**Product:** a battery-powered survey drone that takes off and lands upright and cruises on fixed wings.

**Who and why**
- Mapping, inspection and patrol crews work from fields and tracks without a runway. They need long survey lines in one flight.
- We sell through dealers, who repair by swapping units with hand tools.

**Volume and cost**
- 150 a year.
- Airframe parts and labour below €4,000, without battery, camera, drives and electronics.
- We are a small drone workshop. We have no room or trained hands for laying up composites. Tooling for the whole aircraft may cost €60,000.

**Flight**
- 2 hours at 80 km/h on one charge.
- Payload 3 kg in all, camera included. The bay alone must be able to hold 3 kg.
- Take-off mass at most 25 kg, the limit of its operating class.
- Manoeuvres and gusts to 3.8 g.
- 44.4 V system, which our dealers' chargers serve.

**Payload**
- A steerable day and thermal camera that looks from level ahead to straight down and turns without a stop.
- A bay for downward scanners, held by four M4 on 126 × 50 mm, with a clear view of 90 × 80 mm.

**Transport**
- Span at most 3.8 m.
- Each unit must lie on a van floor of 1.7 × 1.3 m.
- Assembled in the field without tools.

**Environment**
- Air from 0 to 40 °C, parked in full sun, and light rain.
- Touchdown on uneven grass, at worst on one side at three times the weight.

**Safety**
- A person beside the aircraft can stop every propeller without help from the autopilot, and without reaching past a lift propeller.

## Design

## Two hours rules out hovering all the way

At 25 kg the aircraft weighs 245 N. Hover takes about 90 A at 44.4 V, so two hours of it would need 180 Ah. A wing brings cruise to about 18 A, if lift over drag reaches 10. Two hours then take 36 Ah and three minutes of hover 4.5 Ah, so I choose a 45 Ah pack of 8.06 kg.

| Layout | Verdict |
|---|---|
| Multirotor | Four such packs, 32 kg: over the limit |
| Tilting rotors | Fewer motors, but tilt bearings and actuators in the lift path |
| Tail-sitter | Camera and bay turn through 90° at each landing |
| Four fixed lift rotors and one pusher | Chosen: no tilting joint, and a clear nose for the camera |

The wing spans 3,380 mm, with a chord of 340 at the boom and 230 at the tip. With the root chord carried through the body that is 1.04 m², so 80 km/h asks for a lift coefficient of 0.78.

## Booms that carry rotors, wing and tail

Two booms stand 1,230 mm apart, with rotors 562 ahead of and behind the datum. In plan, a 610 mm disc then clears the wing's leading edge by 115 at the boom, and both the trailing edge and the body's shoulder by about 59. The booms also carry an inverted-U tail, so the body can end at the pusher.

Booms fixed to the body would make a unit over 1.7 m long. Each boom therefore comes off, with its own slice of wing.

The battery lies forward under the front hatch and puts the centre of mass at -85 mm. I estimate the neutral point at -47. A full bay brings the mass to -69, which leaves 22 mm of margin, but only with the camera aboard. With 3 kg in the bay and the 1.2 kg camera off it lies at (25.0 × -85 + 1.2 × 740 + 3 × 60)/26.8 = -39, behind the neutral point: the battery must then lie about 100 mm further forward, where the front gear frame and nose floor still bar its way. The price of a mass at -85 is that the front rotors carry (562 + 85)/1,124 = 58% in hover, 71 N each.

## What each axis needs and gets

Rotor shaft power is T^1.5/√(2ρA), over an efficiency of 0.65.

| Axis | Need | Rated / peak |
|---|---|---|
| Lift rotor | 2.1 N·m at 71 N and 5,000 rpm; 3.5 at 120 N and 6,500 rpm | 2.2 / 3.6, direct |
| Pusher | Cruise: 24.5 N × 22.2 m/s / 0.8 = 680 W, at 6,000 rpm 1.1 N·m | 1.8 / 2.6, direct |
| Aileron, the largest surface | 799 Pa × 0.6 × 0.045² m³ × 0.25 = 0.24 N·m at 130 km/h | 0.5 / 1.2, geared servo |
| Camera tilt | 1.2 kg × 9.81 × 5 mm off balance = 0.06 N·m | 0.10 / 0.20, direct |
| Camera pan | 0.003 kg·m² × 10 rad/s² = 0.03 N·m | 0.12 / 0.30, direct |

The lift motors' 5% and 3% in hand rest on a guessed 0.65: a thrust stand must confirm it, or they must be larger. At 170 rpm/V, 3.6 N·m draws 64 A, within an 80 A controller. The motors' own ball bearings take the thrust. Servo arm and horn are both 16 mm, so peak torque puts 75 N in a pushrod. Ailerons and elevators get a middle hinge near it.

## Joints without tools

One aluminium tube, 25 × 21 mm, runs from the body through the boom's hard point into the wing. It is bent to the 3.7° dihedral. At 3.8 g an outer wing lifts 220 N, 511 mm from the body's root: 112 N·m over 770 mm³ is 146 MPa, against a yield of 240. A carbon joiner would be lighter, but a cured tube can't be bent.

A 12 mm rear joiner, 139 mm behind, sets the incidence. Full thrust on a front rotor loads it with 120 × 537/139 = 464 N. Draw latches close the joints and floating connectors mate blind. The propellers stay on.

The same thrust puts 64 N·m into the 25 × 23 carbon boom tube: 148 MPa.

## Skins we can make

Bought carbon skins would save weight but break the €4,000 aim. Injection moulds of this size would break the tooling budget. Vacuum-formed ABS needs one simple tool per shape, and asks for draft and open half shells that meet on a flat seam.

| Pieces | Material | Process and what it asks |
|---|---|---|
| Shells, skins, hatches | ABS | vacuum-formed, routed; no undercuts |
| Ribs, frames, floors, sills | plywood 3 mm | laser; flat and slotted |
| Gear frames, firewall, loaded ribs | phenolic laminate 3 mm | laser |
| Body root ribs | G10 laminate | routed |
| Saddles, yoke, camera ball, cowl, tees, trays | ASA | filament printed |
| Fin roots, wing tips, button seat, pads, horns | PA12 | powder sintered |
| Gear sockets, hard points, brackets | aluminium 6061-T6 | milled |
| Motor and camera plates | aluminium 6061-T6 | laser |
| Joiners; tilt pivot | aluminium 6061-T6 | bent; turned |
| Wing webs | rigid foam | laser |
| Spars, sleeves, struts, skids | carbon tube | bought |

A 1 mm wing skin is too limp alone. Foam webs part its main area into strips 39 mm wide, which buckle near 3.6 × 2,200 × (1/39)² = 5.2 MPa.

ABS grows with heat and carbon hardly does. Between 20 and 50 °C a boom shell moves 9×10⁻⁵ × 30 × 1,394 = 3.8 mm at its front bracket. So each boom tube is bonded to its shells only at the tail end, and the windows round the brackets lengthen toward the nose. The wing spar is likewise bonded in one rib and slides in the others.

## Standing on grass

Two skids, 654 mm apart, bridge uneven ground better than four feet. With a full bay and the camera the centre of mass lies 291 mm behind the front strut, of the 420 between the struts, so three times the weight on one skid puts 510 N on its rear strut. The struts lean 24°, so the lower socket sees 510 × sin 24° × 282 mm = 58 N·m, or 258 MPa in a 16 × 13 carbon tube. Two sockets 57 mm apart take that moment.

## Power, leads and the stop

The pack feeds a solid-state switch through an anti-spark plug. A latching button on the tip of the nose, reached from in front, opens the switch and cuts all five controllers. The lift discs reach 562 + 305 = 867 mm ahead of the datum. Under the nose, 700 ahead, the button would draw a hand 167 mm past their front edge. So it faces forward on a printed seat, with its face at 913, which is 46 mm ahead of both discs. The seat is open underneath for the button's nut and lead. The pitot tube stands 60 mm to starboard, its tip 10 mm behind the button's face, to leave room for the hand. The power board is fed ahead of that cut, so the autopilot and servos stay alive. Wing leads cross at the roots; tail leads run in the booms and up the fins. Hoses drain the gutters round both hatches.

Motors, controllers, servos, camera units, latches, battery and connectors are bought.

## Build and repair

The chassis is slotted together outside the body with its electronics, then lowered into the lower shell. Skids, sills and the upper shell follow, then stop button, pusher and camera. Booms, wings and tail are built apart and slid on.

Boom controllers come out through windows underneath, servos from under screwed covers, and the pusher backwards on its plate. The control surfaces are built in: a damaged one costs the dealer a wing or a tail, which come off whole without tools.

## Check against the brief

| Target | Verdict |
|---|---|
| 25 kg with 3 kg payload | Missed. The budget was 22.3 kg with battery and camera; my tally of this ABS and plywood build is about 25.0, which leaves nothing for the bay |
| 2 h at 80 km/h | To be tested; 40.5 of 45 Ah, before the electronics, still to be added |
| 44.4 V | Met: 12 cells of 3.7 V |
| 3.8 g | To be tested; the joiner has 1.6 to yield; stress in the wing's skin and spar is still to be worked out |
| Camera | Met: 30° up to 90° down, endless pan |
| Scanner port | Met: M4 on 126 × 50, opening 100 × 90 |
| 3 kg in the bay | Missed: with the camera off the centre of mass lies behind the neutral point until the battery can move forward. Strength is not shown either: 3 × 9.81 × 3.8 = 112 N bends the 3 mm plywood floor, whose stress beside the port must be calculated |
| Span 3.8 m | Met: 3,380 mm |
| Van floor | Met, over the latch loops: body 1,448 × 1,184; boom 1,437 × 613 with blades across; tail 1,294 × 367; wing 1,054 × 340 |
| Assembly without tools | Met: six latches at the joints, four on the front hatch, straps and a plug |
| Heat, rain | To be tested; the boom windows allow for skins at 50 °C, so their heat in full sun must be estimated first |
| Touchdown | To be tested; the gear has no damper, and the strut tube needs a stated strength above 258 MPa |
| Stop | Met: the button's face is 46 mm ahead of the lift discs' front edge |
| Repair by swapping units | Met: drives, controllers and servos singly; a damaged control surface costs a whole wing or tail |
| €4,000 and €60,000 | Not costed |

The weight is the price of formed plastic skins. The tally already holds the 1.2 kg camera, so 3.0 - 1.2 = 1.8 kg must come out of the build. Bought carbon skins are the first place to look, but their saving has to be worked out and they break the €4,000: may the cost rise, or the payload fall? The stability with a full bay is the other point to solve first: the margin is thin, and gone once the camera is off.

I haven't yet put the lighter build or the battery's forward place into the model that follows. I won't release it without both.

design.py (build123d, millimetres) builds the pieces and their assembly, and ends with product, the parts list, where each made piece names the folder of its shop programs. Its other words: bodies: what moves as one, the first standing still; joins: how the copies of a body hold; joints: a tree, each at 0 in the pose drawn; loops: pins that close a linkage; cables: drawn only; order: each copy with the way it comes from, and how far; show: about six seconds of the product at work; yearly: how many are made in a year; spec: the ratings, loads, sizes and flows of such a product; drives: what moves each axis; tools: tool points with their payload; balances: it walks, flies, swims or balances. Part 1 of 5:

FILE: design.py
import functools
import math

from build123d import *

# Port is +x and the nose points to -y

# Layout
WING_Z = 307  # chord plane of the body and the wing roots
ROOT_X, BOOM_X, PANEL_X = 582, 615, 648  # body root, boom axis, outer wing root
BOOM_Z, TAIL_Z = 271, 690
ROTOR_Y = 562  # lift rotors, ahead of and behind y = 0
DIHEDRAL, FIN_LEAN = 3.7, 10
TRAILING_Y = 198
SEAM = 0.09  # each half shell stands this far off the parting plane, for the glue
GLUE = 0.08  # bond line round ribs and frames
FIT = 0.1  # play of slots and bonded bores
PLY_SLIP, PLATE_SLIP = 0.6, 0.3  # play of a tube that slides in a plywood rib, and in a small or phenolic one
END_GAP = 0.2  # skins stop this short of the rib that carries a joint
PLY = 3  # ribs, frames and floors

# Body, a row every ROW_STEP from the centre line: leading edge, trailing edge, height and its crest, depth and its crest
ROW_STEP = 50
BODY_ROWS = [
    (-883, 545, 123, 0.48, 120, 0.56), (-868, 485, 120, 0.49, 118, 0.61), (-806, 335, 112, 0.54, 114, 0.72),
    (-706, 250, 101, 0.55, 102, 0.72), (-590, 208, 85, 0.53, 80, 0.63), (-476, 198, 64, 0.48, 54, 0.54),
    (-376, 198, 47, 0.43, 35, 0.46), (-294, 198, 37, 0.38, 25, 0.39), (-235, 198, 32, 0.35, 20, 0.35),
    (-199, 198, 30, 0.34, 18, 0.34), (-177, 198, 29, 0.33, 18, 0.33), (-163, 198, 28, 0.33, 17, 0.33),
    (-152, 198, 28, 0.33, 17, 0.33), (-141, 198, 28, 0.33, 17, 0.33),
]
BODY_WALL, BODY_END = 1.7, 433
ROOT_THICKER, ROOT_BLEND = 0.15, (230, 300)  # the belly thickens toward the wing roots
BEVEL, BEVEL_LAND = 0.4, 0.2  # a trailing edge falls this much steeper than its skin, down to a land
HATCH_WALL, HATCH_EDGE, HATCH_DRAFT, HATCH_GAP = 1.2, 3.5, 2.6, 1.5
FRONT_HATCH = dict(y=-831, z=14, tilt=4.5, drain=(9, -4), corners=[(42, 0, 90), (100, 54, 100), (170, 240, 500), (200, 444, 400), (178, 648, 60)])  # half width, distance aft, radius
REAR_HATCH = dict(y=-112, z=56, tilt=-2, drain=(30, 396), corners=[(186, 0, 25), (178, 132, 200), (128, 277, 300), (62, 392, 50)])
SILL_OUT, SILL_IN, SEAL_OUT, SEAL_IN, SEAL, SEAL_SQUEEZE = 7, 8, 1.5, 5, 6, 1.8
COAMING, BEAD, HOSE_D = 0.5, 0.2, 3  # a strip and its bead of sealant make each sill a gutter, which a hose drains
TONGUE_W, TONGUE_T, TONGUE_UP, TONGUE_GRIP = 14, 3, 18, 5  # hooks a hatch's unlatched end under its sill
RIM_W, WING_RIM_Z = 9, 0.35  # a strip behind each leading edge lines up both rims and carries their bead of adhesive
BILGE_Y = -80  # drain hole at the belly's lowest point

# Chassis
BEAM_X, BEAM_ENDS, BEAM_LOW, BEAM_HIGH = 111.5, (-660, 172), -5, 32
NOSE_FRAME_Y, BAY_FRAME_Y, TAIL_FRAME_Y = -643.5, -148.5, 151.5
INNER_RIB_X, OUTER_RIB_X = 300, 440
DECK_Z, NOSE_FLOOR_Z, TRAY_Z, SHELF_Z, BAY_FLOOR_Z, TAIL_FLOOR_Z = 4.5, -30, -78, -20, -84, -25
SHELF_END, BAY_START, TAB = -42, -30, 30
PLUG_DECK_Z, PLUG_DECK_OUT = -13.5, 166  # outside the port beam
NADIR, NADIR_Y, BAY_FIXINGS = (100, 90, 15), 60, (126, 50)  # the port that a scanner or camera looks down through, and its four M4
BAY_COVER_DEPTH, BAY_COVER_WALL, BAY_COVER_EAR = 30, 1.25, 2
INSERT_D, INSERT_FLANGE = 6, (10, 3)
SPAR_Y, SPAR_Z, PIN_Y, PIN_Z, PLUG_Y = -25, 5.5, 114, 3, 74  # main joiner, rear joiner and connector at each wing joint
SLEEVE_D, JOINER_D, PIN_SLEEVE_D, PIN_D = 28, 25, 14, 12
JOINER_WALL, PIN_WALL, SLIDE = 2, 1.5, 0.15  # the sleeves are wound on mandrels this much over the joiners
JOINER_IN, JOINER_OUT, PIN_REACH = 220, 275, 125  # reach into body and wing
JOINER_BEND, JOINER_R = 26, 100  # the dihedral's bend lies in the saddle, this far outboard of the boom's axis
SLEEVE_L, PIN_SLEEVE_L, PIN_FLOAT = 285, 145, 1  # each rear sleeve is bedded in slotted ribs while it sits on a master boom's joiners
SPAR_PROUD, SPAR_RECESS = 2, (30, 5)  # the centre spar slides in each root rib and stands out of it, into a recess of the saddle
DOWEL_D, DOWEL_HOLE = 3, 3.02
PLUG_SIZE, TAIL_PLUG_SIZE = (34, 14, 6), (20, 8, 6)  # a socket's body, behind its flange
PLUG_EAR, PLUG_FLANGE, PLUG_SEAT, PLUG_BACK, PLUG_PILOT = 9, 4, 1.4, 2.5, 2.4  # each half is screwed on by the two ears of its flange

# Equipment
# Body, wing and tail have their neutral point near y = -47. The battery brings the centre of mass ahead of it, to -85, and a full bay to -69.
# The front rotors therefore carry 58% of the weight in hover.
BATTERY, BATTERY_Y = (210, 145, 130), -271
STRAP_X, STRAP_W, STRAP_T = 55, 25, 1.5
BOARD, BOARD_AT, STANDOFF = (156, 66, 1.6), (27, -79), 8
BOARD_HOLES = [(-74, -19), (74, -19), (-74, 29), (0, 29), (74, 29)]  # all under the rear hatch
RAIL_PLUGS, RAIL_Y, BOARD_INLET = dict(autopilot=-59, link=-37, bay=-20, gimbal=-10, starboard=18, port=40), 26, (70, 15.5)
AUTOPILOT, AUTOPILOT_AT, PAD = (44, 82, 20), (-83, -95), 4
MAIN_PLUG, MAIN_PLUG_AT, MAIN_GRIP = (40, 18, 24), (145, BATTERY_Y), 28  # stands upright beside the battery, under the front hatch
PAYLOAD_PLUG, PAYLOAD_PLUG_AT = (24, 12, 12), (24, -8)  # in the starboard beam, looking into the bay
PANEL_FLANGE, PANEL_EAR = 2, 5
SWITCH, SWITCH_AT, SWITCH_SCREWS = (90, 60, 28), (15, -86), (76, 24)  # the battery switch hangs under the shelf
STOP_BUTTON_AT, STOP_BARREL, STOP_HEAD = (-904, -6), (16, 22), (22, 9)  # y and z of its collar, ahead of both lift discs
STOP_SEAT, STOP_SEAT_WALL = 28, 3
RADIO, RADIO_AT = (70, 100, 22), (-55, -470)
AIRSPEED, AIRSPEED_AT, NOSE_ANTENNA_AT = (22, 30, 12), (-60, -590), (50, -560)
TAIL_ESC_Y, TAIL_ESC_UP, TAIL_ESC_FINS, SEAT_WALL = 270, 14, 30, 3  # its fins stand out of the belly

# Fittings on the body
ANTENNA, ANTENNA_AT, ANTENNA_Z, ANTENNA_LEAD_X = (52, 46, 10), (303, 20), 53, 286
PITOT_D, PITOT_X, PITOT_Z, PITOT_TIP, PITOT_BASE = 5, -60, -6, -903, -800  # beside the stop button, and behind its face
HATCH_LATCHES = [("front", 172, -560, 194), ("front", 186, -275, 174), ("rear", 184, -80, 182), ("rear", 176, 0, 188)]  # on the seam: x, y, heading
WING_LATCH_Y = 38
LATCH_BACK, KEEPER_ON = 24, 20  # from the seam to the middle of each one's screws
LATCH_PITCH, LATCH_BOSS, LATCH_BOSS_D, LATCH_PAD = 8, 2.6, 5, (16, 10, 6)
HOOK_X, LOOP_Z, LOOP_WIRE = -11.5, 3.5, 1.6
PILOT, PASS = 1.7, 2.4  # holes for 2.2 tapping screws

# Landing gear
SKID_X, SKID_Z, SKID_D, SKID_ENDS = 327, 12, 20, (-460, 198)
STRUT_YS, STRUT_D, STRUT_LEAN, STRUT_TOP = (-360, 60), 16, 24, 355
SOCKET, SOCKET_L, SOCKET_EAR, SOCKET_BOLT, CROSS_HOLE = 22, 16, 5, 19, 4.2
SOCKET_PITCH = 57  # two sockets take each strut's moment; the cross bolt is in the upper one, where none is left
TEE_L, TEE_NECK, TEE_WALL, CAP_L = 44, 42, 3.5, 16

# Booms
BOOM_W, BOOM_H, BOOM_FULL, BOOM_WALL = 64, 50, 3, 1.0
BOOM_TIP, BOOM_NOSE, BOOM_END = -642, 38, 785
SPINE_D, SPINE_Z, SPINE_START = 25, 7, -617
FORMER_YS, DUCT_X, DUCT_Z, DUCT_D = (-330, -130, 210, 330), 21, -6, 12
BOOM_STRIP = 10  # laps the seam on each side
BOOM_SHRINK, BOOM_GROW = 0.002, 0.003  # share of their length that the shells move on the tube at 0 and 50 C
BRACKET_W, BRACKET_T, BRACKET_UP, BRACKET_SCREW = 32, 10, 19, 11
BRACKET_TAP = (7.5, 9)  # M4: depth of thread and of hole
MOUNT_Y, MOUNT_T, MOUNT_D, MOTOR_PCD = 47, 3, 62, 32
MOTOR_LEAD, LEAD_SLOT = 19.5, (18, 8)  # for three phase leads and their plug
MAIN_HARD, REAR_HARD = (31, 58), (18, 48)  # thickness and top
ESC, ESC_Y, ESC_LUG, ESC_PLATE, ESC_FINS = (30, 66, 5.5), 430, 40, 2, 14
ESC_PLUG, ESC_PLUG_Z, ESC_WINDOW = (16, 7, 12), -8, (34, 112, 4)  # a keyed plug at each end, reached through the window
SADDLE_WALL, SADDLE_GAP, PYLON = 1.5, 0.7, (58, 18.5, -130, 180)  # pylon: width, depth, from, to
TAIL_PLUG_Z, SPIGOT_IN, SPIGOT_OUT = -13, 110, 60
PEG = (7, 7)  # two pegs keep the fin's side load off the tail connector

# Motors and propellers
MOTOR_D, MOTOR_H, HUB_D, HUB_H, HUB_PCD, HUB_PLATE = 78, 41, 32, 8, 20, 2
ROTOR_ANGLES = (-44, 40, 42, 45)  # port front, port rear, starboard front, starboard rear
LIFT_BLADE = [(10, 22, 0, 7), (40, 32, 18, 6), (85, 54, 20, 5), (135, 53, 14, 4), (190, 45, 10, 3), (245, 34, 8, 2.4), (285, 22, 7, 1.8), (305, 8, 6, 1)]  # radius, chord, angle, thickness
PUSH_BLADE = [(10, 22, 0, 12), (35, 26, 38, 8), (70, 37, 36, 5.5), (110, 38, 26, 4), (150, 33, 19, 3), (190, 25, 15.5, 2.2), (215, 17, 14, 1.6), (229, 7, 13, 1)]
PUSHER_D, PUSHER_L, PUSHER_PCD, PUSHER_HUB, PUSHER_ANGLE, PUSHER_Z = 60, 68, 30, 14, 27, -3
PUSHER_FIXINGS, PUSHER_EAR, FIREWALL_HOLE = (70, 30), 6.5, 50  # the motor comes off aft on its plate
COWL_L, COWL_D, COWL_WALL = 65, 72, 1.5
COWL_SCREW, COWL_SEAT = 51, 4
COWL_VENT, COWL_VENT_Z, COWL_VENT_TURN = (26, 9), 22, 30  # three air inlets underneath

# Outer wings
PANEL, TIP_CAP, WING_WALL = 1044, 14, 1.0
WING_ROOT, WING_TIP = (-142, 28, 17), (-32, 15, 9)  # leading edge, height, depth
WING_SPAR_D, WING_SPAR_Y, WING_SPAR_Z, WING_SPAR_L = 20, 18, 3.5, 850
WEBS = dict(nose=(-48, "servo"), front=(-4, "outer"), middle=(40, "outer"), rear=(84, "outer"), tail=(143.5, "inner"))  # y, and the rib where each ends
WEB_T, WEB_LAP = 5, 8
AILERON, AILERON_MID, AILERON_Z = 600, 701.5, 1.3
WING_RIB_XS = dict(pin=140, sleeve=280, middle=840)
WING_LEAD = (98, 1.5)  # y and z of the leads in the inner ribs
LIGHT, LIGHT_AT = (10, 22, 7), (1036, 166, 7)

# Tail
TAIL_FRONT, TAIL_CHORD, TAIL_HALF, TAIL_WALL = 898, 144, 9, 1.0
CORNER_R, FIN_START = 24, 100
TAIL_SPAR_D, TAIL_SPAR_AT, TAIL_SPAR_SEAT, FIN_SPAR_SEAT, TAIL_SPAR_FLOAT = 10, 26, 10, 45, 2
ELEVATOR, ELEVATOR_MID, ELEVATOR_LINK = 480, 258, 225
RUDDER, RUDDER_MID, RUDDER_LINK = 260, 252.5, 158
FIN_ROOT_ROWS = [(815, 25.5, 835, -21.5, 58, 0.13), (850, 30, 908, -10, 46, 0.37), (880, 47, 985, 13, 33, 0.65), (895, 73, 1031, 53, 23, 0.9)]  # top y, z, bottom y, z, width, share of aerofoil
FIN_ROOT_WALL = 1.1

# Control surfaces and their linkages
FLAP_CHORD, FLAP_R, FLAP_WALL, FLAP_GAP, FLAP_RIB = 45, 6.5, 0.7, 1.5, 12
FLAP_SPAR_D, FLAP_SPAR_Y = 7, 9
END_RIB_BACK = 0.8  # a middle hinge locates its surface, and the end ribs stand back, for wing and tailplane shrink in the cold
HINGE_D, HINGE_L, COVE, CHANNEL, CHANNEL_D = 3, 20, 8, 17.5, 7  # cove and cable channel lie this far ahead of the hinge
HINGE_CAP, HINGE_CAP_SEAT = (12, 8, 5), 4  # a blind cap behind the rib lengthens each end pin's seat
HINGE_ARM, MIDDLE_PIN_L, HINGE_NOTCH = (7, 4, 6, 13), 28, 3  # the middle hinge of ailerons and elevators: eye, neck, tang and reach
ROD, ARM, LINK_BALL, ARM_T = 52, 16, 3, 2
SERVO, SERVO_AT = (36, 30, 10), (26, 7)  # its middle, from the link's plane and the output's axis
SERVO_LUG_X, SERVO_LUG, SERVO_PLUG = -12.5, (6, 2), (8, 5, 5)
TRAY, TRAY_X, TRAY_FLOOR, COVER_T, COVER_SCREW = (55, 42), 26.5, 1.5, 1, 18

# Gimbal
GIMBAL_Y, GIMBAL_Z = -740, 180
BALL_R, BALL_WALL, BALL_FLAT, BALL_FACE, BALL_SPLIT = 70, 2, 58, -45, -27
YOKE_R, YOKE_GAP, YOKE_ARM, YOKE_BROW, YOKE_TOP = 79, 60, 4.5, 62, 96
WINDOWS = dict(zoom=(15, 16, 44), thermal=(-2, -29, 40), sender=(-31, 28, 16), receiver=(-30, 7, 16), pointer=(-15, 2, 7), wide=(33, -21, 11))  # x, z, diameter
GLASS, FACE_T, PLATE_Y, PLATE_T, BALL_SCREW_Y = 1.5, 3, 26, 2, -32
SENSORS = dict(zoom=((15, 16), (40, 40, 50), ["zoom"]), thermal=((-2, -29), (32, 32, 36), ["thermal"]), wide=((32, -21), (13, 14, 48), ["wide"]),
               rangefinder=((-25, 17), (28, 38, 48), ["sender", "receiver", "pointer"]))  # middle, size, lenses
SENSOR_SCREWS = dict(zoom=[(5, 26), (25, 6)], thermal=[(-12, -37), (8, -21)], wide=[(32, -21)], rangefinder=[(-30, 28), (-30, 7)])
PLATE_SCREWS = [(-36, -26), (27, -39), (-12, 44)]
PAN_MOTOR, TILT_MOTOR = (46, 20, 32), (42, 17, 22)  # diameter, length, screw circle
DAMPER, DAMPER_PITCH, GIMBAL_PLATE_T = (10, 12), 70, 2
PIVOT_FLANGE, PIVOT_SCREW, PIVOT_BORE, BUSH_L = (28, 2), 10.5, 8, 14
CAP_SCREW, CAP_BOSS, CAP_SEAT, PLATE_LEADS = 32, 3, 5.6, [(-32, -12), (20, -11)]
GIMBAL_CONTROLLER, IMU, IMU_AT = (40, 36, 9), (16, 16, 4), (-14, 31)
ENCODER, ENCODER_AT = (36, 30, 10), (-4, 6)  # on the back of the camera plate
TILT_BEARING, END_FLOAT = (12, 21, 5), 0.5  # 6801; it floats on its pivot, and the motor locates the ball
TILT_RANGE, STOP_PAST, STOP_R, STOP_ANGLE, STOP_BOSS = (-30, 90), 5, 21, -120, 1.5  # a screw's head runs in an arc of the yoke

# Sizes that follow
WING_HINGE_Y = TRAILING_Y - FLAP_CHORD
TAIL_HINGE_Y = TAIL_FRONT + TAIL_CHORD - FLAP_CHORD
CORNER_CUT = CORNER_R * math.tan(math.radians(90 - FIN_LEAN) / 2)
FIN_END = (TAIL_Z - BOOM_Z) / math.cos(math.radians(FIN_LEAN)) - CORNER_CUT
TAIL_END = BOOM_X - (TAIL_Z - BOOM_Z) * math.tan(math.radians(FIN_LEAN)) - CORNER_CUT
GEAR_FRAME_YS = [y + SOCKET / 2 + PLY / 2 for y in STRUT_YS]
FIREWALL_Y = BODY_END + FIT + PLY / 2
SADDLE_HALF = BOOM_X - ROOT_X
SPAR_HALF = ROOT_X + SPAR_PROUD
FLOOR_HALF = BEAM_X - PLY / 2 - FIT / 2
FRAME_HALF = INNER_RIB_X - PLY / 2 - FIT
SKIN_END = PANEL - TIP_CAP
LOW = (Align.CENTER, Align.CENTER, Align.MIN)
HIGH = (Align.CENTER, Align.CENTER, Align.MAX)

# Frames of the port side
ALONG_X, ALONG_Y, OVER = Rot(0, 90, 0), Rot(-90, 0, 0), Rot(180, 0, 0)
RIBWISE, FRAMEWISE = Plane.YZ.location, Plane.XZ.location
BODY = Pos(0, 0, WING_Z)
BOOM = Pos(BOOM_X, 0, BOOM_Z)
WING = Pos(PANEL_X, 0, WING_Z) * Rot(0, -DIHEDRAL, 0)
FIN = BOOM * Rot(0, -90 - FIN_LEAN, 0)
TAIL = Pos(0, 0, TAIL_Z)
GIMBAL = Pos(0, GIMBAL_Y, GIMBAL_Z)
FIREWALL = BODY * Pos(0, FIREWALL_Y + PLY / 2, PUSHER_Z) * ALONG_Y
PUSHER = FIREWALL * Pos(0, 0, MOUNT_T)
STOP_FACE = Pos(0, *STOP_BUTTON_AT) * Rot(90, 0, 0)  # in the body's frame, looking forward
STRUTS = [Pos(SKID_X, y, SKID_Z) * Rot(0, -STRUT_LEAN, 0) for y in STRUT_YS]
SOCKETS = [strut * Pos(0, 0, STRUT_TOP - SOCKET_L - down) for strut in STRUTS for down in (0, SOCKET_PITCH)]
SOCKET_BOLTS = [socket * Pos(s * SOCKET_BOLT, SOCKET / 2 - SOCKET_EAR, SOCKET_L / 2) * Rot(90, 0, 0) for socket in SOCKETS for s in (-1, 1)]
CROSS_BOLTS = [socket * Pos(0, -SOCKET / 2, SOCKET_L / 2) * Rot(90, 0, 0) for socket in SOCKETS[::2]]


def other_side(place, plane="x"):
    """The place on the starboard side of a piece that is symmetric about its own plane x, y or z = 0."""
    flip = lambda v: Vector(-v.X, v.Y, v.Z)
    p = Plane(place)
    return Plane(flip(p.origin), flip(p.x_dir) * (-1 if plane == "x" else 1), flip(p.z_dir) * (-1 if plane == "z" else 1)).location


def both(places, plane="x"):
    return [*places, *(other_side(p, plane) for p in places)]


def steps(start, end, count):
    return [start + (end - start) * k / count for k in range(count + 1)]


def ring_of(circle, count=4, start=45):
    return [Rot(0, 0, start + 360 * k / count) * Pos(circle / 2, 0, 0) for k in range(count)]


def grid(place, x, y):
    return [place * Pos(i * x / 2, j * y / 2, 0) for i in (-1, 1) for j in (-1, 1)]


def halving(test, low=0.0, high=1.0):
    """Where test turns false between low and high."""
    for _ in range(26):
        low, high = ((low + high) / 2, high) if test((low + high) / 2) else (low, (low + high) / 2)
    return low


# Skins. A shape gives the inside of a half shell at each x: leading edge, trailing edge, height, and the crest's share of the chord.
@functools.cache
def body_row(x):
    k = min(int(abs(x) // ROW_STEP), len(BODY_ROWS) - 3)
    t = abs(x) / ROW_STEP - k
    weights = ((1 - t) ** 3, 3 * t**3 - 6 * t * t + 4, -3 * t**3 + 3 * t * t + 3 * t + 1, t**3)
    return [sum(w / 6 * BODY_ROWS[abs(k + i - 1)][j] for i, w in enumerate(weights)) for j in range(6)]


def body_top(x):
    front, back, high, crest, _, _ = body_row(x)
    return front + BODY_WALL, back - 2 * BODY_WALL, high - BODY_WALL, crest


def body_belly(x):
    front, back, _, _, deep, crest = body_row(x)
    return front + BODY_WALL, back - 2 * BODY_WALL, deep - BODY_WALL, crest


def wing_row(x):
    return [a + (b - a) * x / PANEL for a, b in zip(WING_ROOT, WING_TIP)]


def wing_top(x):
    return wing_row(x)[0] + WING_WALL, TRAILING_Y - 2 * WING_WALL, wing_row(x)[1] - WING_WALL, 1 / 3


def wing_belly(x):
    return wing_row(x)[0] + WING_WALL, TRAILING_Y - 2 * WING_WALL, wing_row(x)[2] - WING_WALL, 1 / 3


def tail_side(x):
    return TAIL_FRONT + TAIL_WALL, TAIL_FRONT + TAIL_CHORD - 2 * TAIL_WALL, TAIL_HALF - TAIL_WALL, 1 / 3


def skin_point(shape, x, t, out=0.0):
    """y and z in the section at x, from leading edge (t = 0) to trailing edge (t = 1), out from the shape along its normal."""
    def on(x, t):
        front, back, high, crest = shape(x)
        lean = 1.5 - 0.5 / crest
        stretch = (1 - lean) / (1 - lean * t * t)
        return front + (back - front) * t * t, 2.6 * high * t * math.sqrt(stretch) * (1 - t * t * stretch)

    (y, z), a, b, c, d = on(x, t), on(x, t - 0.001), on(x, t + 0.001), on(x - 0.5, t), on(x + 0.5, t)
    length = math.dist(a, b)
    ny, nz = (a[1] - b[1]) / length, (b[0] - a[0]) / length
    reach = out * math.hypot(1, (d[0] - c[0]) * ny + (d[1] - c[1]) * nz)
    return y + ny * reach, z + nz * reach


def skin_z(shape, x, y, out=0.0):
    return skin_point(shape, x, halving(lambda t: skin_point(shape, x, t, out)[0] < y), out)[1]


def skin_curve(shape, x, out, way=1, end=1.0):
    points = [skin_point(shape, x, end * s * (1.7 - 0.7 * s), out) for s in steps(0, 1, 14)]
    return Edge.make_spline([Vector(x, y, way * z) for y, z in points], parameters=steps(0, 1, 14))


def bevel_slope(shape, x):
    (y0, z0), (y1, z1) = skin_point(shape, x, 0.999), skin_point(shape, x, 1)
    return (z0 - z1) / (y1 - y0) + BEVEL


def outer_edges(shape, x, wall, way=1):
    """The outside of a half section, and the bevel at its trailing edge."""
    curve, slope, sweep = skin_curve(shape, x, wall, way), bevel_slope(shape, x), shape(x + 0.5)[1] - shape(x - 0.5)[1]
    back = shape(x)[1] + (min(wall, BODY_WALL) * math.hypot(1, slope, slope * sweep) - BEVEL_LAND) / slope
    return [curve, Edge.make_line(curve @ 1, (x, back, way * BEVEL_LAND))]


def skin(shape, stations, wall, way=1, thicker=0):
    """A half shell with its rim on z = 0, above (way 1) or below it."""
    sections = []
    for x in stations:
        outboard = min(1, max(0, (abs(x) - ROOT_BLEND[0]) / (ROOT_BLEND[1] - ROOT_BLEND[0])))
        (outside, bevel), inside = outer_edges(shape, x, wall + thicker * outboard, way), skin_curve(shape, x, 0, way)
        foot = Vector(x, (bevel @ 1).Y, 0)
        sections.append(Wire([outside, bevel, Edge.make_line(bevel @ 1, foot), Edge.make_line(foot, inside @ 1), inside, Edge.make_line(inside @ 0, outside @ 0)]))
    return Solid.make_loft(sections)


def mound(shape, stations, out=0.0, way=1, skirt=4):
    """All that lies under a skin, down to a drafted skirt."""
    sections = []
    for x in stations:
        curve = skin_curve(shape, x, out, way)
        a, b = curve @ 0, curve @ 1
        c, d = Vector(x, b.Y + skirt / bevel_slope(shape, x), -way * skirt), Vector(x, a.Y - 0.2 * skirt, -way * skirt)
        sections.append(Wire([curve, Edge.make_line(b, c), Edge.make_line(c, d), Edge.make_line(d, a)]))
    return Solid.make_loft(sections)


def aerofoil(top, belly, x, wall):
    upper, lower = outer_edges(top, x, wall), outer_edges(belly, x, wall, -1)
    return Wire([*upper, Edge.make_line(upper[1] @ 1, lower[1] @ 1), *lower])


def inner_aerofoil(top, belly, x, gap=GLUE, blunt=1.0):
    """The room between two skins, cut off where it gets too thin at the trailing edge."""
    end = halving(lambda t: skin_point(belly, x, t, -gap)[1] > blunt, 0.6)
    upper, lower = skin_curve(top, x, -gap, 1, end), skin_curve(belly, x, -gap, -1, end)
    return Wire([upper, Edge.make_line(upper @ 1, lower @ 1), lower])


def rib_outline(top, belly, x):
    """A rib whose middle is at x, drawn flat: its outboard face is the smaller one."""
    return Face(Plane.YZ.offset(x + PLY / 2).to_local_coords(inner_aerofoil(top, belly, x + PLY / 2, GLUE - SEAM / 2)))


def frame_outline(y, start, end, out=-GLUE, thick=PLY):
    """A frame across the body at y, drawn flat."""
    curves = []
    for shape, way in ((body_top, 1), (body_belly, -1)):
        heights = [(x, way * (SEAM + min(skin_z(shape, x, y + s * thick / 2, out) for s in (-1, 1)))) for x in steps(start, end, 24)]
        curves.append(Edge.make_spline([Vector(*p) for p in heights], parameters=steps(0, 1, 24)))
    return Face(Wire([curves[0], Edge.make_line(curves[0] @ 1, curves[1] @ 1), curves[1], Edge.make_line(curves[1] @ 0, curves[0] @ 0)]))


def plate(sketch, thick=PLY):
    with BuildPart() as part:
        extrude(sketch, amount=thick / 2, both=True)
    return part.part


def rim_edges(top, belly, x, up=0):
    """Where the strip behind a leading edge starts and ends, at x; up is its height over the chord."""
    nose = lambda shape, x, z: skin_point(shape, x, halving(lambda t: skin_point(shape, x, t, -GLUE)[1] < z - SEAM, 0, 0.3), -GLUE)[0]
    front = lambda x: max(nose(top, x, PLY / 2 + up), nose(belly, x, PLY / 2 - up))
    return front(x), front(x) + RIM_W * math.hypot(1, front(x + 0.5) - front(x - 0.5))


def rim_strip(top, belly, start, end, count=1, up=0):
    xs = steps(start + FIT, end - FIT, count)
    front, back = (Edge.make_spline([Vector(x, rim_edges(top, belly, x, up)[k]) for x in xs], parameters=xs) for k in (0, 1))
    return plate(Face(Wire([front, Edge.make_line(front @ 1, back @ 1), back, Edge.make_line(back @ 0, front @ 0)])))


def add_rim_slot(top, belly, x, up=0):
    with Locations((rim_edges(top, belly, x + PLY / 2, up)[1] + FIT, up)):
        Rectangle(100, PLY + FIT, align=(Align.MAX, Align.CENTER), mode=Mode.SUBTRACT)


def mirrored(shape):
    with BuildPart() as part:
        add(shape)
        mirror(about=Plane.YZ, mode=Mode.REPLACE)
    return part.part


def tube(outside, inside, length, lead_in=0):
    with BuildPart() as part:
        Cylinder(outside / 2, length, align=LOW)
        if lead_in:
            chamfer(part.edges().filter_by(GeomType.CIRCLE), lead_in)
        Cylinder(inside / 2, length, align=LOW, mode=Mode.SUBTRACT)
    return part.part


def cut_shell(shell, windows=None, holes=()):
    """A formed shell with its routed windows and drilled holes (place, diameter, length)."""
    with BuildPart() as part:
        add(shell)
        if windows:
            extrude(windows, amount=200, both=True, mode=Mode.SUBTRACT)
        if holes:
            add([Solid.make_cylinder(d / 2, length, Plane(place * Pos(0, 0, -length / 2))) for place, d, length in holes], mode=Mode.SUBTRACT)
    return part.part


# Latches stand on pads whose two bosses come through the skin.
def pad_place(shape, x, y, heading, out=0.0):
    """The top of a pad bonded under a skin, with its x along the heading."""
    z = lambda x, y: skin_z(shape, x, y, out) + SEAM
    normal = Vector(z(x - 2, y) - z(x + 2, y), z(x, y - 2) - z(x, y + 2), 4).normalized()
    along = Vector(math.cos(math.radians(heading)), math.sin(math.radians(heading)), 0)
    plane = Plane((x, y, z(x, y)), along - Vector(0, 0, along.dot(normal) / normal.Z), normal)
    corners = [plane.from_local_coords((i * LATCH_PAD[0] / 2, j * LATCH_PAD[1] / 2)) for i in (-1, 0, 1) for j in (-1, 0, 1)]
    return plane.offset(-GLUE / 2 - max(p.Z - z(p.X, p.Y) for p in corners) * normal.Z).location


@functools.cache
def hatch_pads(index):
    """The pads of one port hatch latch and of its keeper, which stands where the loop bears on the hook."""
    _, x, y, heading = HATCH_LATCHES[index]
    dx, dy = math.cos(math.radians(heading)), math.sin(math.radians(heading))
    latch = pad_place(body_top, x - LATCH_BACK * dx, y - LATCH_BACK * dy, heading)
    foot = (latch * Pos(LOOP_REACH, 0, 0)).position
    bar = [(latch * Pos(LOOP_REACH - LOOP_WIRE / 2, 2 * i, LATCH_BOSS + LOOP_Z + j * LOOP_WIRE / 2)).position for i in (-1, 1) for j in (-1, 1)]
    keeper = lambda s: pad_place(body_top, foot.X + s * dx, foot.Y + s * dy, heading, BODY_WALL - HATCH_WALL)
    hooked = lambda s: min(map(Plane(keeper(s)).to_local_coords, bar), key=lambda p: p.X).X > HOOK_X + 0.02
    return latch, keeper(halving(hooked, 0, 25))


def boss_holes(pads):
    return [(pad * Pos(s * LATCH_PITCH / 2, 0, 1), LATCH_BOSS_D + 2 * FIT, 8) for pad in pads for s in (-1, 1)]


LOOP_REACH = LATCH_BACK + KEEPER_ON + HOOK_X + LOOP_WIRE / 2 + 0.02
ROOT_PAD = pad_place(body_top, ROOT_X - LATCH_BACK, WING_LATCH_Y, 0)
WING_PAD = pad_place(wing_top, LATCH_BACK, WING_LATCH_Y, 180)
BOOM_PAD = Pos(0, BOOM_END - LATCH_BACK, BOOM_WALL - BOOM_H / 2 + 0.1) * OVER * Rot(0, 0, -90)
TO_KEEPER = Pos(LATCH_BACK + KEEPER_ON, 0, 0)
BODY_STATIONS = steps(END_GAP - ROOT_X, ROOT_X - END_GAP, 40)
CROWN_STATIONS = steps(-240, 240, 16)


def add_keeper_seat(place):
    """A solid seat with two pilot holes, in a printed piece, level with the latch that hooks it."""
    with Locations(place * Pos(0, 0, LATCH_BOSS)):
        Box(LATCH_PAD[0] + 2, LATCH_PAD[1], LATCH_PAD[2] + LATCH_BOSS + 2, align=HIGH)
    with Locations(*(place * Pos(s * LATCH_PITCH / 2, 0, LATCH_BOSS) for s in (-1, 1))):
        Cylinder(PILOT / 2, 12, align=HIGH, mode=Mode.SUBTRACT)


# Body shells and hatches
def hatch_place(hatch):
    return Pos(0, hatch["y"], hatch["z"]) * Rot(hatch["tilt"], 0, 0)


def rounded_outline(corners, grow=0.0):
    """A symmetric outline from its port corners (x, y, radius)."""
    corners = [*corners, *((-x, y, r) for x, y, r in reversed(corners))]
    with BuildSketch() as outline:
        Polygon(*(c[:2] for c in corners), align=None)
        for x, y, r in corners:
            fillet(outline.vertices().sort_by_distance((x, y, 0))[0], r)
        if grow:
            offset(amount=grow)
    return outline.sketch


def hatch_opening(hatch):
    tilt, corners = math.radians(hatch["tilt"]), []
    for x, aft, r in hatch["corners"]:
        y = hatch["y"] + aft * math.cos(tilt)
        skirt = skin_z(body_top, x, y) - hatch["z"] - aft * math.sin(tilt)
        corners.append((x, y - skirt * math.sin(tilt), r))
    return rounded_outline(corners, HATCH_GAP)


def hatch_dome(hatch, inset, skirt=0):
    """The hatch as a solid, inset from its outside."""
    crown = (Pos(0, 0, -SEAM) * hatch_place(hatch)).inverse() * mound(body_top, CROWN_STATIONS, BODY_WALL - inset, skirt=10)
    outline = Pos(0, 0, -skirt) * rounded_outline(hatch["corners"], skirt * math.tan(math.radians(HATCH_DRAFT)) - inset)
    with BuildPart() as dome:
        extrude(outline, amount=100, taper=HATCH_DRAFT)
        add(crown, mode=Mode.INTERSECT)
        fillet(dome.faces().filter_by(GeomType.BSPLINE).sort_by(SortBy.AREA)[-1].edges(), HATCH_EDGE - inset)
    return dome.part


def hatch_keepers(which):
    return both([hatch_pads(k)[1] for k, latch in enumerate(HATCH_LATCHES) if latch[0] == which], "y")


def hatch_holes(hatch, which):
    return boss_holes([hatch_place(hatch).inverse() * pad for pad in hatch_keepers(which)])


def hatch_shell(hatch, which):
    outside, inside = hatch_dome(hatch, 0), hatch_dome(hatch, HATCH_WALL, 4)
    with BuildPart() as shell:
        add(outside)
        add(inside, mode=Mode.SUBTRACT)
    return cut_shell(shell.part, holes=hatch_holes(hatch, which))


def make_front_hatch():
    return hatch_shell(FRONT_HATCH, "front")


def make_rear_hatch():
    return hatch_shell(REAR_HATCH, "rear")


def body_half(shape, way, thicker=0):
    shell = skin(shape, BODY_STATIONS, BODY_WALL, way, thicker)
    with BuildPart() as half:
        add(shell)
        split(bisect_by=Plane.XZ.offset(-BODY_END), keep=Keep.TOP)
    return half.part


def upper_shell_cuts():
    openings = [hatch_opening(FRONT_HATCH), hatch_opening(REAR_HATCH)]
    with BuildSketch() as windows:
        add(openings)
        with Locations((ANTENNA_LEAD_X, ANTENNA_AT[1])):
            Circle(5)
    pads = both([*(hatch_pads(k)[0] for k in range(len(HATCH_LATCHES))), ROOT_PAD], "y")
    return windows.sketch, boss_holes([Pos(0, 0, -SEAM) * pad for pad in pads])


def drain_point(hatch):
    """The lowest place of a sill's gutter."""
    return (sill_place(hatch) * Pos(*hatch["drain"], PLY / 2)).position


def on_belly(x, y):
    """A place inside the belly, looking out through it."""
    return Rot(0, 180, 0) * pad_place(body_belly, -x, y, 0)


def tail_controller_place():
    return on_belly(0, TAIL_ESC_Y) * Rot(0, 180, 0) * Pos(0, 0, TAIL_ESC_UP)


def lower_shell_cuts():
    with BuildSketch() as windows:
        with Locations((0, GIMBAL_Y)):
            Circle(YOKE_R + 3)
        with Locations(tuple((tail_controller_place() * Pos(0, 0, -TAIL_ESC_UP)).position)[:2]):
            RectangleRounded(*ESC_WINDOW[:2], 5)
        with Locations((0, NADIR_Y)):
            RectangleRounded(*NADIR)
    own = (BODY * Pos(0, 0, -SEAM)).inverse()
    holes = [(own * socket * Pos(0, 0, -12), STRUT_D + 2, 30) for socket in both(SOCKETS[1::2])]
    holes.append((Pos(0, body_row(0)[0] + 2, STOP_BUTTON_AT[1] + SEAM) * Rot(90, 0, 0), HOSE_D + 1, 16))  # for the stop button's lead
    holes += [(on_belly(x, y), HOSE_D + 1, 8) for x, y in ((0, BILGE_Y), *((p.X, p.Y) for p in map(drain_point, (FRONT_HATCH, REAR_HATCH))))]
    return windows.sketch, [*holes, (Pos(PITOT_X, body_row(PITOT_X)[0] + 2, PITOT_Z + SEAM) * Rot(90, 0, 0), PITOT_D + 0.3, 24)]


def make_upper_shell():
    return cut_shell(body_half(body_top, 1), *upper_shell_cuts())


def make_lower_shell():
    return cut_shell(body_half(body_belly, -1, ROOT_THICKER), *lower_shell_cuts())


def hatch_ring(hatch, outside, inside, tongue=None):
    rim, hole = rounded_outline(hatch["corners"], outside), rounded_outline(hatch["corners"], -inside)
    with BuildSketch() as ring:
        add(rim)
        if tongue:
            with Locations((0, sum(tongue) / 2)):
                Rectangle(2 * BEAM_X, abs(tongue[1] - tongue[0]))
        add(hole, mode=Mode.SUBTRACT)
    return ring.sketch


def sill_place(hatch):
    return hatch_place(hatch) * Pos(0, 0, SEAL_SQUEEZE - SEAL - PLY / 2)


def sill(hatch, way):
    """The ledge under a hatch, with a tongue that reaches the bay frame."""
    tilt = math.radians(hatch["tilt"])
    reach = (BAY_FRAME_Y - way * (PLY / 2 + FIT / 2 + PLY / 2 * abs(math.sin(tilt))) - sill_place(hatch).position.Y) / math.cos(tilt)
    ring = hatch_ring(hatch, SILL_OUT, SILL_IN, (hatch["corners"][-1 if way > 0 else 0][1], reach))
    with BuildSketch() as ledge:
        add(ring)
        with Locations(hatch["drain"]):
            Circle((HOSE_D + 2 * FIT) / 2, mode=Mode.SUBTRACT)
    return plate(ledge.sketch)


def coaming_seam(hatch):
    """The strip's ends meet at the high end of its hatch."""
    return hatch["corners"][-1][1] + SILL_OUT if hatch["tilt"] > 0 else -SILL_OUT


def coaming_place(hatch):
    return sill_place(hatch) * Pos(0, 0, PLY / 2)


def coaming(hatch):
    """The wall from the sill's rim up to the skin."""
    ring = hatch_ring(hatch, SILL_OUT, COAMING - SILL_OUT)
    crown = (Pos(0, 0, -SEAM) * coaming_place(hatch)).inverse() * mound(body_top, CROWN_STATIONS, -BEAD, skirt=10)
    with BuildPart() as wall:
        extrude(ring, amount=100)
        with Locations((0, coaming_seam(hatch))):
            Box(2 * BEAD, 4, 100, align=LOW, mode=Mode.SUBTRACT)
        add(crown, mode=Mode.INTERSECT)
    return wall.part


def make_front_coaming():
    return coaming(FRONT_HATCH)


def make_rear_coaming():
    return coaming(REAR_HATCH)


def make_front_sill():
    return sill(FRONT_HATCH, 1)


def make_rear_sill():
    return sill(REAR_HATCH, -1)


def make_front_seal():
    return plate(hatch_ring(FRONT_HATCH, SEAL_OUT, SEAL_IN), SEAL)


def make_rear_seal():
    return plate(hatch_ring(REAR_HATCH, SEAL_OUT, SEAL_IN), SEAL)


def latch_pad(reach):
    with BuildPart() as pad:
        with Locations((-LATCH_PAD[0] / 2, 0, 0)):
            Box(LATCH_PAD[0] / 2 + reach, *LATCH_PAD[1:], align=(Align.MIN, Align.CENTER, Align.MAX))
        with GridLocations(LATCH_PITCH, 0, 2, 1):
            Cylinder(LATCH_BOSS_D / 2, LATCH_BOSS, align=LOW)
            Cylinder(PILOT / 2, 20, mode=Mode.SUBTRACT)
    return pad.part


def make_latch_pad():
    return latch_pad(LATCH_PAD[0] / 2)


def make_joint_pad():
    """It reaches the rib at its joint, so that the latch's pull goes there and not into the skin"""
    return latch_pad(LATCH_BACK - PLY - FIT)


def make_hatch_tongue():
    """Drawn on the hatch's rim, with y into the opening. Its toe has a lead-in, and holds the seal squeezed."""
    wall = lambda z: HATCH_WALL + GLUE + z * math.tan(math.radians(HATCH_DRAFT))
    over, under = SEAL_SQUEEZE + 0.6, SEAL_SQUEEZE - SEAL - PLY - 0.02
    shank, toe, heel = SILL_IN + 0.5, SILL_IN - TONGUE_GRIP, SILL_IN + 0.5 + TONGUE_T
    with BuildPart() as tongue:
        with BuildSketch(Plane.YZ):
            Polygon((wall(TONGUE_UP), TONGUE_UP), (wall(over), over), (shank, over), (shank, under), (toe + 2.5, under), (toe, under - 1), (toe, under - TONGUE_T),
                    (heel, under - TONGUE_T), (heel, over + TONGUE_T), (wall(TONGUE_UP) + 2, TONGUE_UP), align=None)
        extrude(amount=TONGUE_W / 2, both=True)
    return tongue.part


def make_body_edge_strip():
    return rim_strip(body_top, body_belly, 0, ROOT_X - PLY, 40)


def make_controller_seat():
    """A bridge over the belly's window, open at both ends, from which the pusher's speed controller hangs"""
    belly = (Pos(0, 0, SEAM) * tail_controller_place()).inverse() * mound(body_belly, steps(-40, 40, 4), -GLUE, -1)
    length, inside = 2 * ESC_LUG + INSERT_FLANGE[0] + 4, ESC_WINDOW[0] + 2
    with BuildPart() as seat:
        with Locations((0, 0, PLY)):
            Box(inside + 2 * SEAT_WALL, length, 2 * TAIL_ESC_UP, align=HIGH)
        Box(inside, length, 2 * TAIL_ESC_UP, align=HIGH, mode=Mode.SUBTRACT)
        Box(ESC[0] - 2, ESC[1] - 2, 2 * PLY, mode=Mode.SUBTRACT)
        with GridLocations(2 * BRACKET_SCREW, 2 * ESC_LUG, 2, 2):
            Cylinder((INSERT_D + 2 * FIT) / 2, 2 * PLY, mode=Mode.SUBTRACT)
        add(belly, mode=Mode.INTERSECT)
    return seat.part


def make_button_seat():
    """It holds the stop button ahead of the nose, and is open underneath for the button's nut and lead"""
    nose = Solid.make_loft([aerofoil(body_top, body_belly, x, BODY_WALL + GLUE + SEAM) for x in steps(-20, 20, 4)])
    nose = STOP_FACE.inverse() * nose
    with BuildPart() as seat:
        Cylinder(STOP_SEAT / 2, 50, align=HIGH)
        with BuildSketch(Plane.XY.offset(-STOP_SEAT_WALL)):
            with Locations((0, -STOP_SEAT / 2)):
                SlotCenterToCenter(STOP_SEAT, STOP_SEAT - 2 * STOP_SEAT_WALL, rotation=90)
        extrude(amount=-50, mode=Mode.SUBTRACT)
        Cylinder((STOP_BARREL[0] + 0.5) / 2, STOP_BARREL[1], align=HIGH, mode=Mode.SUBTRACT)
        add(nose, mode=Mode.SUBTRACT)
    return seat.part


def make_antenna_base():
    crown = Pos(-ANTENNA_AT[0], -ANTENNA_AT[1], SEAM - ANTENNA_Z) * mound(body_top, steps(260, 350, 6), BODY_WALL + GLUE, skirt=10)
    with BuildPart() as base:
        with BuildSketch():
            RectangleRounded(*ANTENNA[:2], 5)
            RectangleRounded(ANTENNA[0] - 6, ANTENNA[1] - 6, 2, mode=Mode.SUBTRACT)
        extrude(amount=-40)
        add(crown, mode=Mode.SUBTRACT)
    return base.part


def tail_section(share=0.0):
    """The body's cut end about the pusher's axis, turning by share into the cowl's round mouth."""
    half, halves = halving(lambda x: body_top(x)[1] > BODY_END and skin_z(body_top, x, BODY_END) > 0.5, 0, 150), []
    for shape, way in ((body_top, -1), (body_belly, 1)):
        points = []
        for a in steps(0, math.pi, 12):
            x = (half + BODY_WALL * (not 0 < a < 3.14)) * math.cos(a)
            lens = Vector(x, way * skin_z(shape, x, BODY_END, BODY_WALL) * (0 < a < 3.14) + PUSHER_Z)
            points.append(lens * (1 - share) + Vector(math.cos(a), way * math.sin(a)) * (share * COWL_D / 2))
        halves.append(Edge.make_spline(points, parameters=steps(0, 1, 12)))
    return Wire(halves)


def pusher_plate_outline(grow=0.0):
    with BuildSketch() as outline:
        Circle(PUSHER_D / 2 - 1 + grow)
        RectangleRounded(*(pitch + 2 * (PUSHER_EAR + grow) for pitch in PUSHER_FIXINGS), PUSHER_EAR + grow)
    return outline.sketch


def add_motor_holes(circle):
    Circle(6, mode=Mode.SUBTRACT)
    with Locations(*ring_of(circle)):
        Circle(2.25, mode=Mode.SUBTRACT)
    with GridLocations(2 * MOTOR_LEAD, 0, 2, 1):
        SlotOverall(*LEAD_SLOT, rotation=90, mode=Mode.SUBTRACT)


def make_pusher_plate():
    outline = pusher_plate_outline()
    with BuildSketch() as mount:
        add(outline)
        add_motor_holes(PUSHER_PCD)
        with GridLocations(*PUSHER_FIXINGS, 2, 2):
            Circle(2.25, mode=Mode.SUBTRACT)
    return plate(mount.sketch, MOUNT_T)


def make_cowl():
    rings = [Pos(0, 0, z) * tail_section(share) for z, share in zip(steps(0, COWL_L, 4), (0, 0.4, 0.75, 0.95, 1))]
    outside, bore, pocket = Solid.make_loft(rings), COWL_D / 2 - COWL_WALL - 1, pusher_plate_outline(0.5)
    with BuildPart() as cowl:
        add(outside)
        Cylinder(bore, COWL_L, align=LOW, mode=Mode.SUBTRACT)
        extrude(pocket, amount=2 * MOUNT_T, mode=Mode.SUBTRACT)
        with GridLocations(2 * COWL_SCREW, 0, 2, 1):
            Cylinder(2.25, COWL_SEAT, align=LOW, mode=Mode.SUBTRACT)
        with BuildSketch(Plane.XY.offset(COWL_SEAT)):
            with GridLocations(2 * COWL_SCREW + 20, 0, 2, 1):
                SlotCenterToCenter(20, 8.4)
        extrude(amount=COWL_L, mode=Mode.SUBTRACT)
        for turn in (-COWL_VENT_TURN, 0, COWL_VENT_TURN):
            with BuildSketch(Plane(Rot(0, 0, turn) * Pos(0, 0, COWL_VENT_Z) * ALONG_Y)):
                SlotOverall(*COWL_VENT, rotation=90)
            extrude(amount=COWL_D, mode=Mode.SUBTRACT)
    return cowl.part


# Chassis: two beams, frames slotted over them, floors tabbed between them, ribs threaded on the centre spar
FLOORS = dict(
    nose=(NOSE_FRAME_Y + PLY / 2 + FIT, GEAR_FRAME_YS[0] - PLY / 2 - FIT, NOSE_FLOOR_Z),
    tray=(GEAR_FRAME_YS[0] + PLY / 2 + FIT, BAY_FRAME_Y - PLY / 2 - FIT, TRAY_Z),
    shelf=(BAY_FRAME_Y + PLY / 2 + FIT, SHELF_END, SHELF_Z),
    bay=(BAY_START, TAIL_FRAME_Y - PLY / 2 - FIT, BAY_FLOOR_Z),
)
PLUG_DECK = (*FLOORS["tray"][:2], PLUG_DECK_Z)
LAPS = {NOSE_FRAME_Y: -20, GEAR_FRAME_YS[0]: -45, BAY_FRAME_Y: -40, TAIL_FRAME_Y: -30}  # where each frame's slot meets the beam's
REAR_GEAR_TAB = (-22, 8)
HARNESS = dict(beam=(-75, 12), power=(-85, -52), battery=(MAIN_PLUG_AT[0], -68), inner_rib=(22, 0), outer_rib=(60, 3), shelf=(BOARD_AT[0], -131), gear_x=140)  # holes for cables


def tab_ys(start, end):
    return (start + (end - start) * 0.25, start + (end - start) * 0.75)


def add_panel_holes(size):
    """The window and two bolt holes of a flanged socket."""
    RectangleRounded(size[0] + 0.6, size[1] + 0.6, 4, mode=Mode.SUBTRACT)
    with GridLocations(size[0] + 2 * PANEL_EAR, 0, 2, 1):
        Circle(1.7, mode=Mode.SUBTRACT)


def make_beam():
    outline = rib_outline(body_top, body_belly, BEAM_X)
    with BuildSketch() as beam:
        add(outline)
        Polygon((BEAM_ENDS[0], -200), (BEAM_ENDS[1], -200), (BEAM_ENDS[1], BEAM_HIGH), (-170, BEAM_HIGH), (-230, BEAM_LOW), (BEAM_ENDS[0], BEAM_LOW), align=None, mode=Mode.INTERSECT)
        for y, z in LAPS.items():
            with Locations((y, z)):
                Rectangle(PLY + FIT, 200, align=(Align.CENTER, Align.MIN), mode=Mode.SUBTRACT)
        with Locations(*((y, z) for start, end, z in (*FLOORS.values(), PLUG_DECK) for y in tab_ys(start, end))):
            Rectangle(TAB + FIT, PLY + FIT, mode=Mode.SUBTRACT)
        with Locations((GEAR_FRAME_YS[1], sum(REAR_GEAR_TAB) / 2)):
            Rectangle(PLY + FIT, TAB + FIT, mode=Mode.SUBTRACT)
        with Locations((SPAR_Y, SPAR_Z)):
            Circle((SLEEVE_D + FIT) / 2, mode=Mode.SUBTRACT)
        with Locations(HARNESS["beam"]):
            SlotOverall(44, 22, mode=Mode.SUBTRACT)
        with Locations(HARNESS["power"]):
            RectangleRounded(64, 44, 12, mode=Mode.SUBTRACT)
        with Locations(PAYLOAD_PLUG_AT):
            add_panel_holes(PAYLOAD_PLUG)
        with Locations((-285, -42), (-212, -42), (20, -50), (110, -50)):
            RectangleRounded(54, 36, 12, mode=Mode.SUBTRACT)
    return plate(beam.sketch)


def add_laps(y):
    with Locations((-BEAM_X, LAPS[y]), (BEAM_X, LAPS[y])):
        Rectangle(PLY + FIT, 200, align=(Align.CENTER, Align.MAX), mode=Mode.SUBTRACT)


def add_hatch_notch(hatch, y):
    """Cuts a frame down to the underside of the sill."""
    tilt, under = math.radians(hatch["tilt"]), (sill_place(hatch) * Pos(0, 0, -PLY / 2)).position
    aft = (y - under.Y) / math.cos(tilt)
    corners = hatch["corners"]
    half = next(a[0] + (b[0] - a[0]) * (aft - a[1]) / (b[1] - a[1]) for a, b in zip(corners, corners[1:]) if aft < b[1])
    with Locations((0, under.Z + aft * math.sin(tilt) - PLY / 2 * abs(math.tan(tilt)) - 0.02)):
        Rectangle(2 * (half + SILL_OUT + 3), 200, align=(Align.CENTER, Align.MIN), mode=Mode.SUBTRACT)


def add_socket_holes(bolts, cross_bolts):
    for places, d in ((bolts, 4.5), (cross_bolts, INSERT_D + FIT)):
        with Locations(*((b.position.X, b.position.Z - WING_Z) for b in places)):
            Circle(d / 2, mode=Mode.SUBTRACT)


def make_nose_frame():
    outline = frame_outline(NOSE_FRAME_Y, -160, 160)
    with BuildSketch() as frame:
        add(outline)
        add_hatch_notch(FRONT_HATCH, NOSE_FRAME_Y)
        add_laps(NOSE_FRAME_Y)
        with Locations((-45, -12), (45, -12)):
            SlotOverall(74, 22, mode=Mode.SUBTRACT)
    return plate(frame.sketch)


def make_front_gear_frame():
    y = GEAR_FRAME_YS[0]
    outline = frame_outline(y, -290, 290)
    with BuildSketch() as frame:
        add(outline)
        add_hatch_notch(FRONT_HATCH, y)
        add_laps(y)
        with Locations((0, NOSE_FLOOR_Z + 8)):
            RectangleRounded(2 * BEAM_X - 24, 200, 20, align=(Align.CENTER, Align.MIN), mode=Mode.SUBTRACT)
        with Locations(*((s * HARNESS["gear_x"], 12) for s in (-1, 1))):
            SlotOverall(42, 28, rotation=90, mode=Mode.SUBTRACT)
        with Locations(*((s * HARNESS["gear_x"], -42) for s in (-1, 1))):
            SlotOverall(42, 28, rotation=90, mode=Mode.SUBTRACT)
        with Locations((-50, -52), (50, -52)):
            SlotOverall(70, 22, mode=Mode.SUBTRACT)
        add_socket_holes(both(SOCKET_BOLTS[:4]), both(CROSS_BOLTS[:1]))
    return plate(frame.sketch)

def make_bay_frame():
    outline = frame_outline(BAY_FRAME_Y, -FRAME_HALF, FRAME_HALF)
    with BuildSketch() as frame:
        add(outline)
        add_laps(BAY_FRAME_Y)
        with Locations((0, 20)):
            RectangleRounded(190, 52, 15, mode=Mode.SUBTRACT)
        with Locations((0, -46)):
            RectangleRounded(180, 30, 12, mode=Mode.SUBTRACT)
        with Locations((0, 92)):
            SlotOverall(110, 24, mode=Mode.SUBTRACT)
        with Locations((-177, -5), (177, -5)):
            RectangleRounded(46, 104, 20, mode=Mode.SUBTRACT)
        with Locations(HARNESS["battery"]):
            SlotOverall(28, 16, rotation=90, mode=Mode.SUBTRACT)
        with Locations((-240, 3), (240, 3)):
            Circle(28, mode=Mode.SUBTRACT)
    return plate(frame.sketch)


def make_rear_gear_frame():
    y = GEAR_FRAME_YS[1]
    outline = frame_outline(y, BEAM_X + PLY / 2 + FIT / 2, FRAME_HALF)
    with BuildSketch() as frame:
        add(outline)
        add_hatch_notch(REAR_HATCH, y)
        with Locations((BEAM_X + 1, sum(REAR_GEAR_TAB) / 2)):
            Rectangle(PLY + 2, TAB)
        with Locations((HARNESS["gear_x"], -25)):
            SlotOverall(84, 28, rotation=90, mode=Mode.SUBTRACT)
        add_socket_holes(SOCKET_BOLTS[4:], CROSS_BOLTS[1:])
    return plate(frame.sketch)


def make_tail_frame():
    outline = frame_outline(TAIL_FRAME_Y, -FRAME_HALF, FRAME_HALF)
    with BuildSketch() as frame:
        add(outline)
        add_hatch_notch(REAR_HATCH, TAIL_FRAME_Y)
        add_laps(TAIL_FRAME_Y)
        with Locations((0, 8), (0, -55)):
            RectangleRounded(180, 36, 14, mode=Mode.SUBTRACT)
        with Locations((-150, -14), (150, -14)):
            SlotOverall(74, 38, rotation=90, mode=Mode.SUBTRACT)
    return plate(frame.sketch)


FIREWALL_FIXINGS = [*grid(Pos(), *PUSHER_FIXINGS), *(Pos(s * COWL_SCREW, 0, 0) for s in (-1, 1))]


def make_firewall():
    """It closes the body's cut end, and the pusher's thrust presses it on."""
    outline = Face(tail_section())
    with BuildSketch() as wall:
        add(outline)
        Circle(FIREWALL_HOLE / 2, mode=Mode.SUBTRACT)
        with Locations(*FIREWALL_FIXINGS):
            Circle((INSERT_D + FIT) / 2, mode=Mode.SUBTRACT)
    return plate(wall.sketch)


def floor_outline(name):
    start, end, _ = FLOORS[name]
    with BuildSketch() as floor:
        with Locations((0, (start + end) / 2)):
            Rectangle(2 * FLOOR_HALF, end - start)
        with Locations(*((0, y) for y in tab_ys(start, end))):
            Rectangle(2 * BEAM_X + PLY, TAB)
    return floor.sketch


def make_nose_floor():
    outline = floor_outline("nose")
    with BuildSketch() as floor:
        add(outline)
        with Locations((45, -440)):
            RectangleRounded(90, 130, 20, mode=Mode.SUBTRACT)
    return plate(floor.sketch)


def make_bay_floor():
    outline = floor_outline("bay")
    with BuildSketch() as floor:
        add(outline)
        with Locations((0, NADIR_Y)):
            RectangleRounded(*NADIR, mode=Mode.SUBTRACT)
            with GridLocations(*BAY_FIXINGS, 2, 2):
                Circle((INSERT_D + FIT) / 2, mode=Mode.SUBTRACT)
    return plate(floor.sketch)


def make_bay_cover():
    """Hangs from the bay floor and closes the port when no scanner or camera is fitted."""
    outside = [size - 2 for size in NADIR]
    with BuildPart() as cover:
        with BuildSketch():
            with GridLocations(0, BAY_FIXINGS[1], 1, 2):
                SlotCenterToCenter(BAY_FIXINGS[0], 12)
            RectangleRounded(*outside)
            with GridLocations(*BAY_FIXINGS, 2, 2):
                Circle(2.25, mode=Mode.SUBTRACT)
        extrude(amount=BAY_COVER_EAR)
        with BuildSketch():
            RectangleRounded(*outside)
        extrude(amount=-BAY_COVER_DEPTH)
        with BuildSketch(Plane.XY.offset(BAY_COVER_WALL - BAY_COVER_DEPTH)):
            RectangleRounded(outside[0] - 2 * BAY_COVER_WALL, outside[1] - 2 * BAY_COVER_WALL, outside[2] - BAY_COVER_WALL)
        extrude(amount=BAY_COVER_DEPTH + BAY_COVER_EAR, mode=Mode.SUBTRACT)
    return cover.part


def make_shelf():
    outline = floor_outline("shelf")
    with BuildSketch() as shelf:
        add(outline)
        with Locations(HARNESS["shelf"]):
            SlotOverall(140, 16, mode=Mode.SUBTRACT)
        with Locations(BOARD_AT), Locations(*BOARD_HOLES):
            Circle(1.7, mode=Mode.SUBTRACT)
        with Locations(SWITCH_AT), GridLocations(*SWITCH_SCREWS, 2, 2):
            Circle(2.25, mode=Mode.SUBTRACT)
    return plate(shelf.sketch)


def make_plug_deck():
    start, end, _ = PLUG_DECK
    inner = BEAM_X + PLY / 2 + FIT / 2
    with BuildSketch() as deck:
        with Locations(((inner + PLUG_DECK_OUT) / 2, (start + end) / 2)):
            Rectangle(PLUG_DECK_OUT - inner, end - start)
        with Locations(*((BEAM_X + 1, y) for y in tab_ys(start, end))):
            Rectangle(PLY + 2, TAB)
        with Locations(Pos(*MAIN_PLUG_AT) * Rot(0, 0, 90)):
            add_panel_holes(MAIN_PLUG)
    return plate(deck.sketch)


def make_battery_tray():
    outline = floor_outline("tray")
    with BuildSketch() as tray:
        add(outline)
        with Locations((0, BATTERY_Y)):
            RectangleRounded(50, 70, 15, mode=Mode.SUBTRACT)
            with GridLocations(2 * STRAP_X, BATTERY[1] + 5, 2, 2):
                Rectangle(STRAP_W + 2, 5, mode=Mode.SUBTRACT)
    return plate(tray.sketch)


def make_tail_floor():
    start, end = TAIL_FRAME_Y + PLY / 2 + FIT, FIREWALL_Y - PLY / 2 - FIT
    with BuildSketch() as floor:
        Polygon((-50, start), (50, start), (26, end), (-26, end), align=None)
        with Locations((0, (start + end) / 2 + 10)):
            SlotOverall(end - start - 50, 36, rotation=90, mode=Mode.SUBTRACT)
        with Locations(tuple(drain_point(REAR_HATCH))[:2]):
            Circle(HOSE_D / 2 + 0.5, mode=Mode.SUBTRACT)
    return plate(floor.sketch)


def make_nose_deck():
    back, top = NOSE_FRAME_Y - PLY / 2 - FIT, DECK_Z + PLY / 2 - SEAM
    edge = [Vector(x, skin_point(body_top, x, halving(lambda t: skin_point(body_top, x, t, -GLUE)[1] < top, 0, 0.5), -GLUE)[0]) for x in steps(-150, 150, 24)]
    with BuildSketch() as deck:
        with BuildLine():
            add(Edge.make_spline(edge, parameters=steps(0, 1, 24)))
            Polyline(edge[-1], (edge[-1].X, back), (edge[0].X, back), edge[0])
        make_face()
        with Locations((0, GIMBAL_Y)):
            Circle(24, mode=Mode.SUBTRACT)
            with GridLocations(DAMPER_PITCH, DAMPER_PITCH, 2, 2):
                Circle(1.7, mode=Mode.SUBTRACT)
        with Locations((-88, -685), (88, -685)):
            Circle(24, mode=Mode.SUBTRACT)
        with Locations((0, FRONT_HATCH["y"] + 14)):
            RectangleRounded(TONGUE_W + 4, 24, 2, mode=Mode.SUBTRACT)  # for the hatch's tongue
        with Locations(tuple(drain_point(FRONT_HATCH))[:2]):
            Circle(HOSE_D / 2 + 0.5, mode=Mode.SUBTRACT)
    return plate(deck.sketch)


def joiner_z(frame, z):
    """The height, in the body's or the wing's frame, of a joiner that lies at z in the body."""
    return (frame.inverse() * BODY * Pos(BOOM_X + JOINER_BEND, 0, z)).position.Z


def add_joiner_holes(frame, rear=True, play=FIT):
    with Locations((SPAR_Y, joiner_z(frame, SPAR_Z))):
        Circle((SLEEVE_D + play) / 2, mode=Mode.SUBTRACT)
    if rear:
        with Locations((PIN_Y, joiner_z(frame, PIN_Z))):
            SlotCenterToCenter(PIN_FLOAT, PIN_SLEEVE_D + FIT, mode=Mode.SUBTRACT)


def add_socket_seat(size, corner):
    """The window and two pilot holes of a blind-mate socket."""
    RectangleRounded(size[0] + FIT, size[1] + FIT, corner, mode=Mode.SUBTRACT)
    with GridLocations(size[0] + PLUG_EAR, 0, 2, 1):
        Circle(PLUG_PILOT / 2, mode=Mode.SUBTRACT)
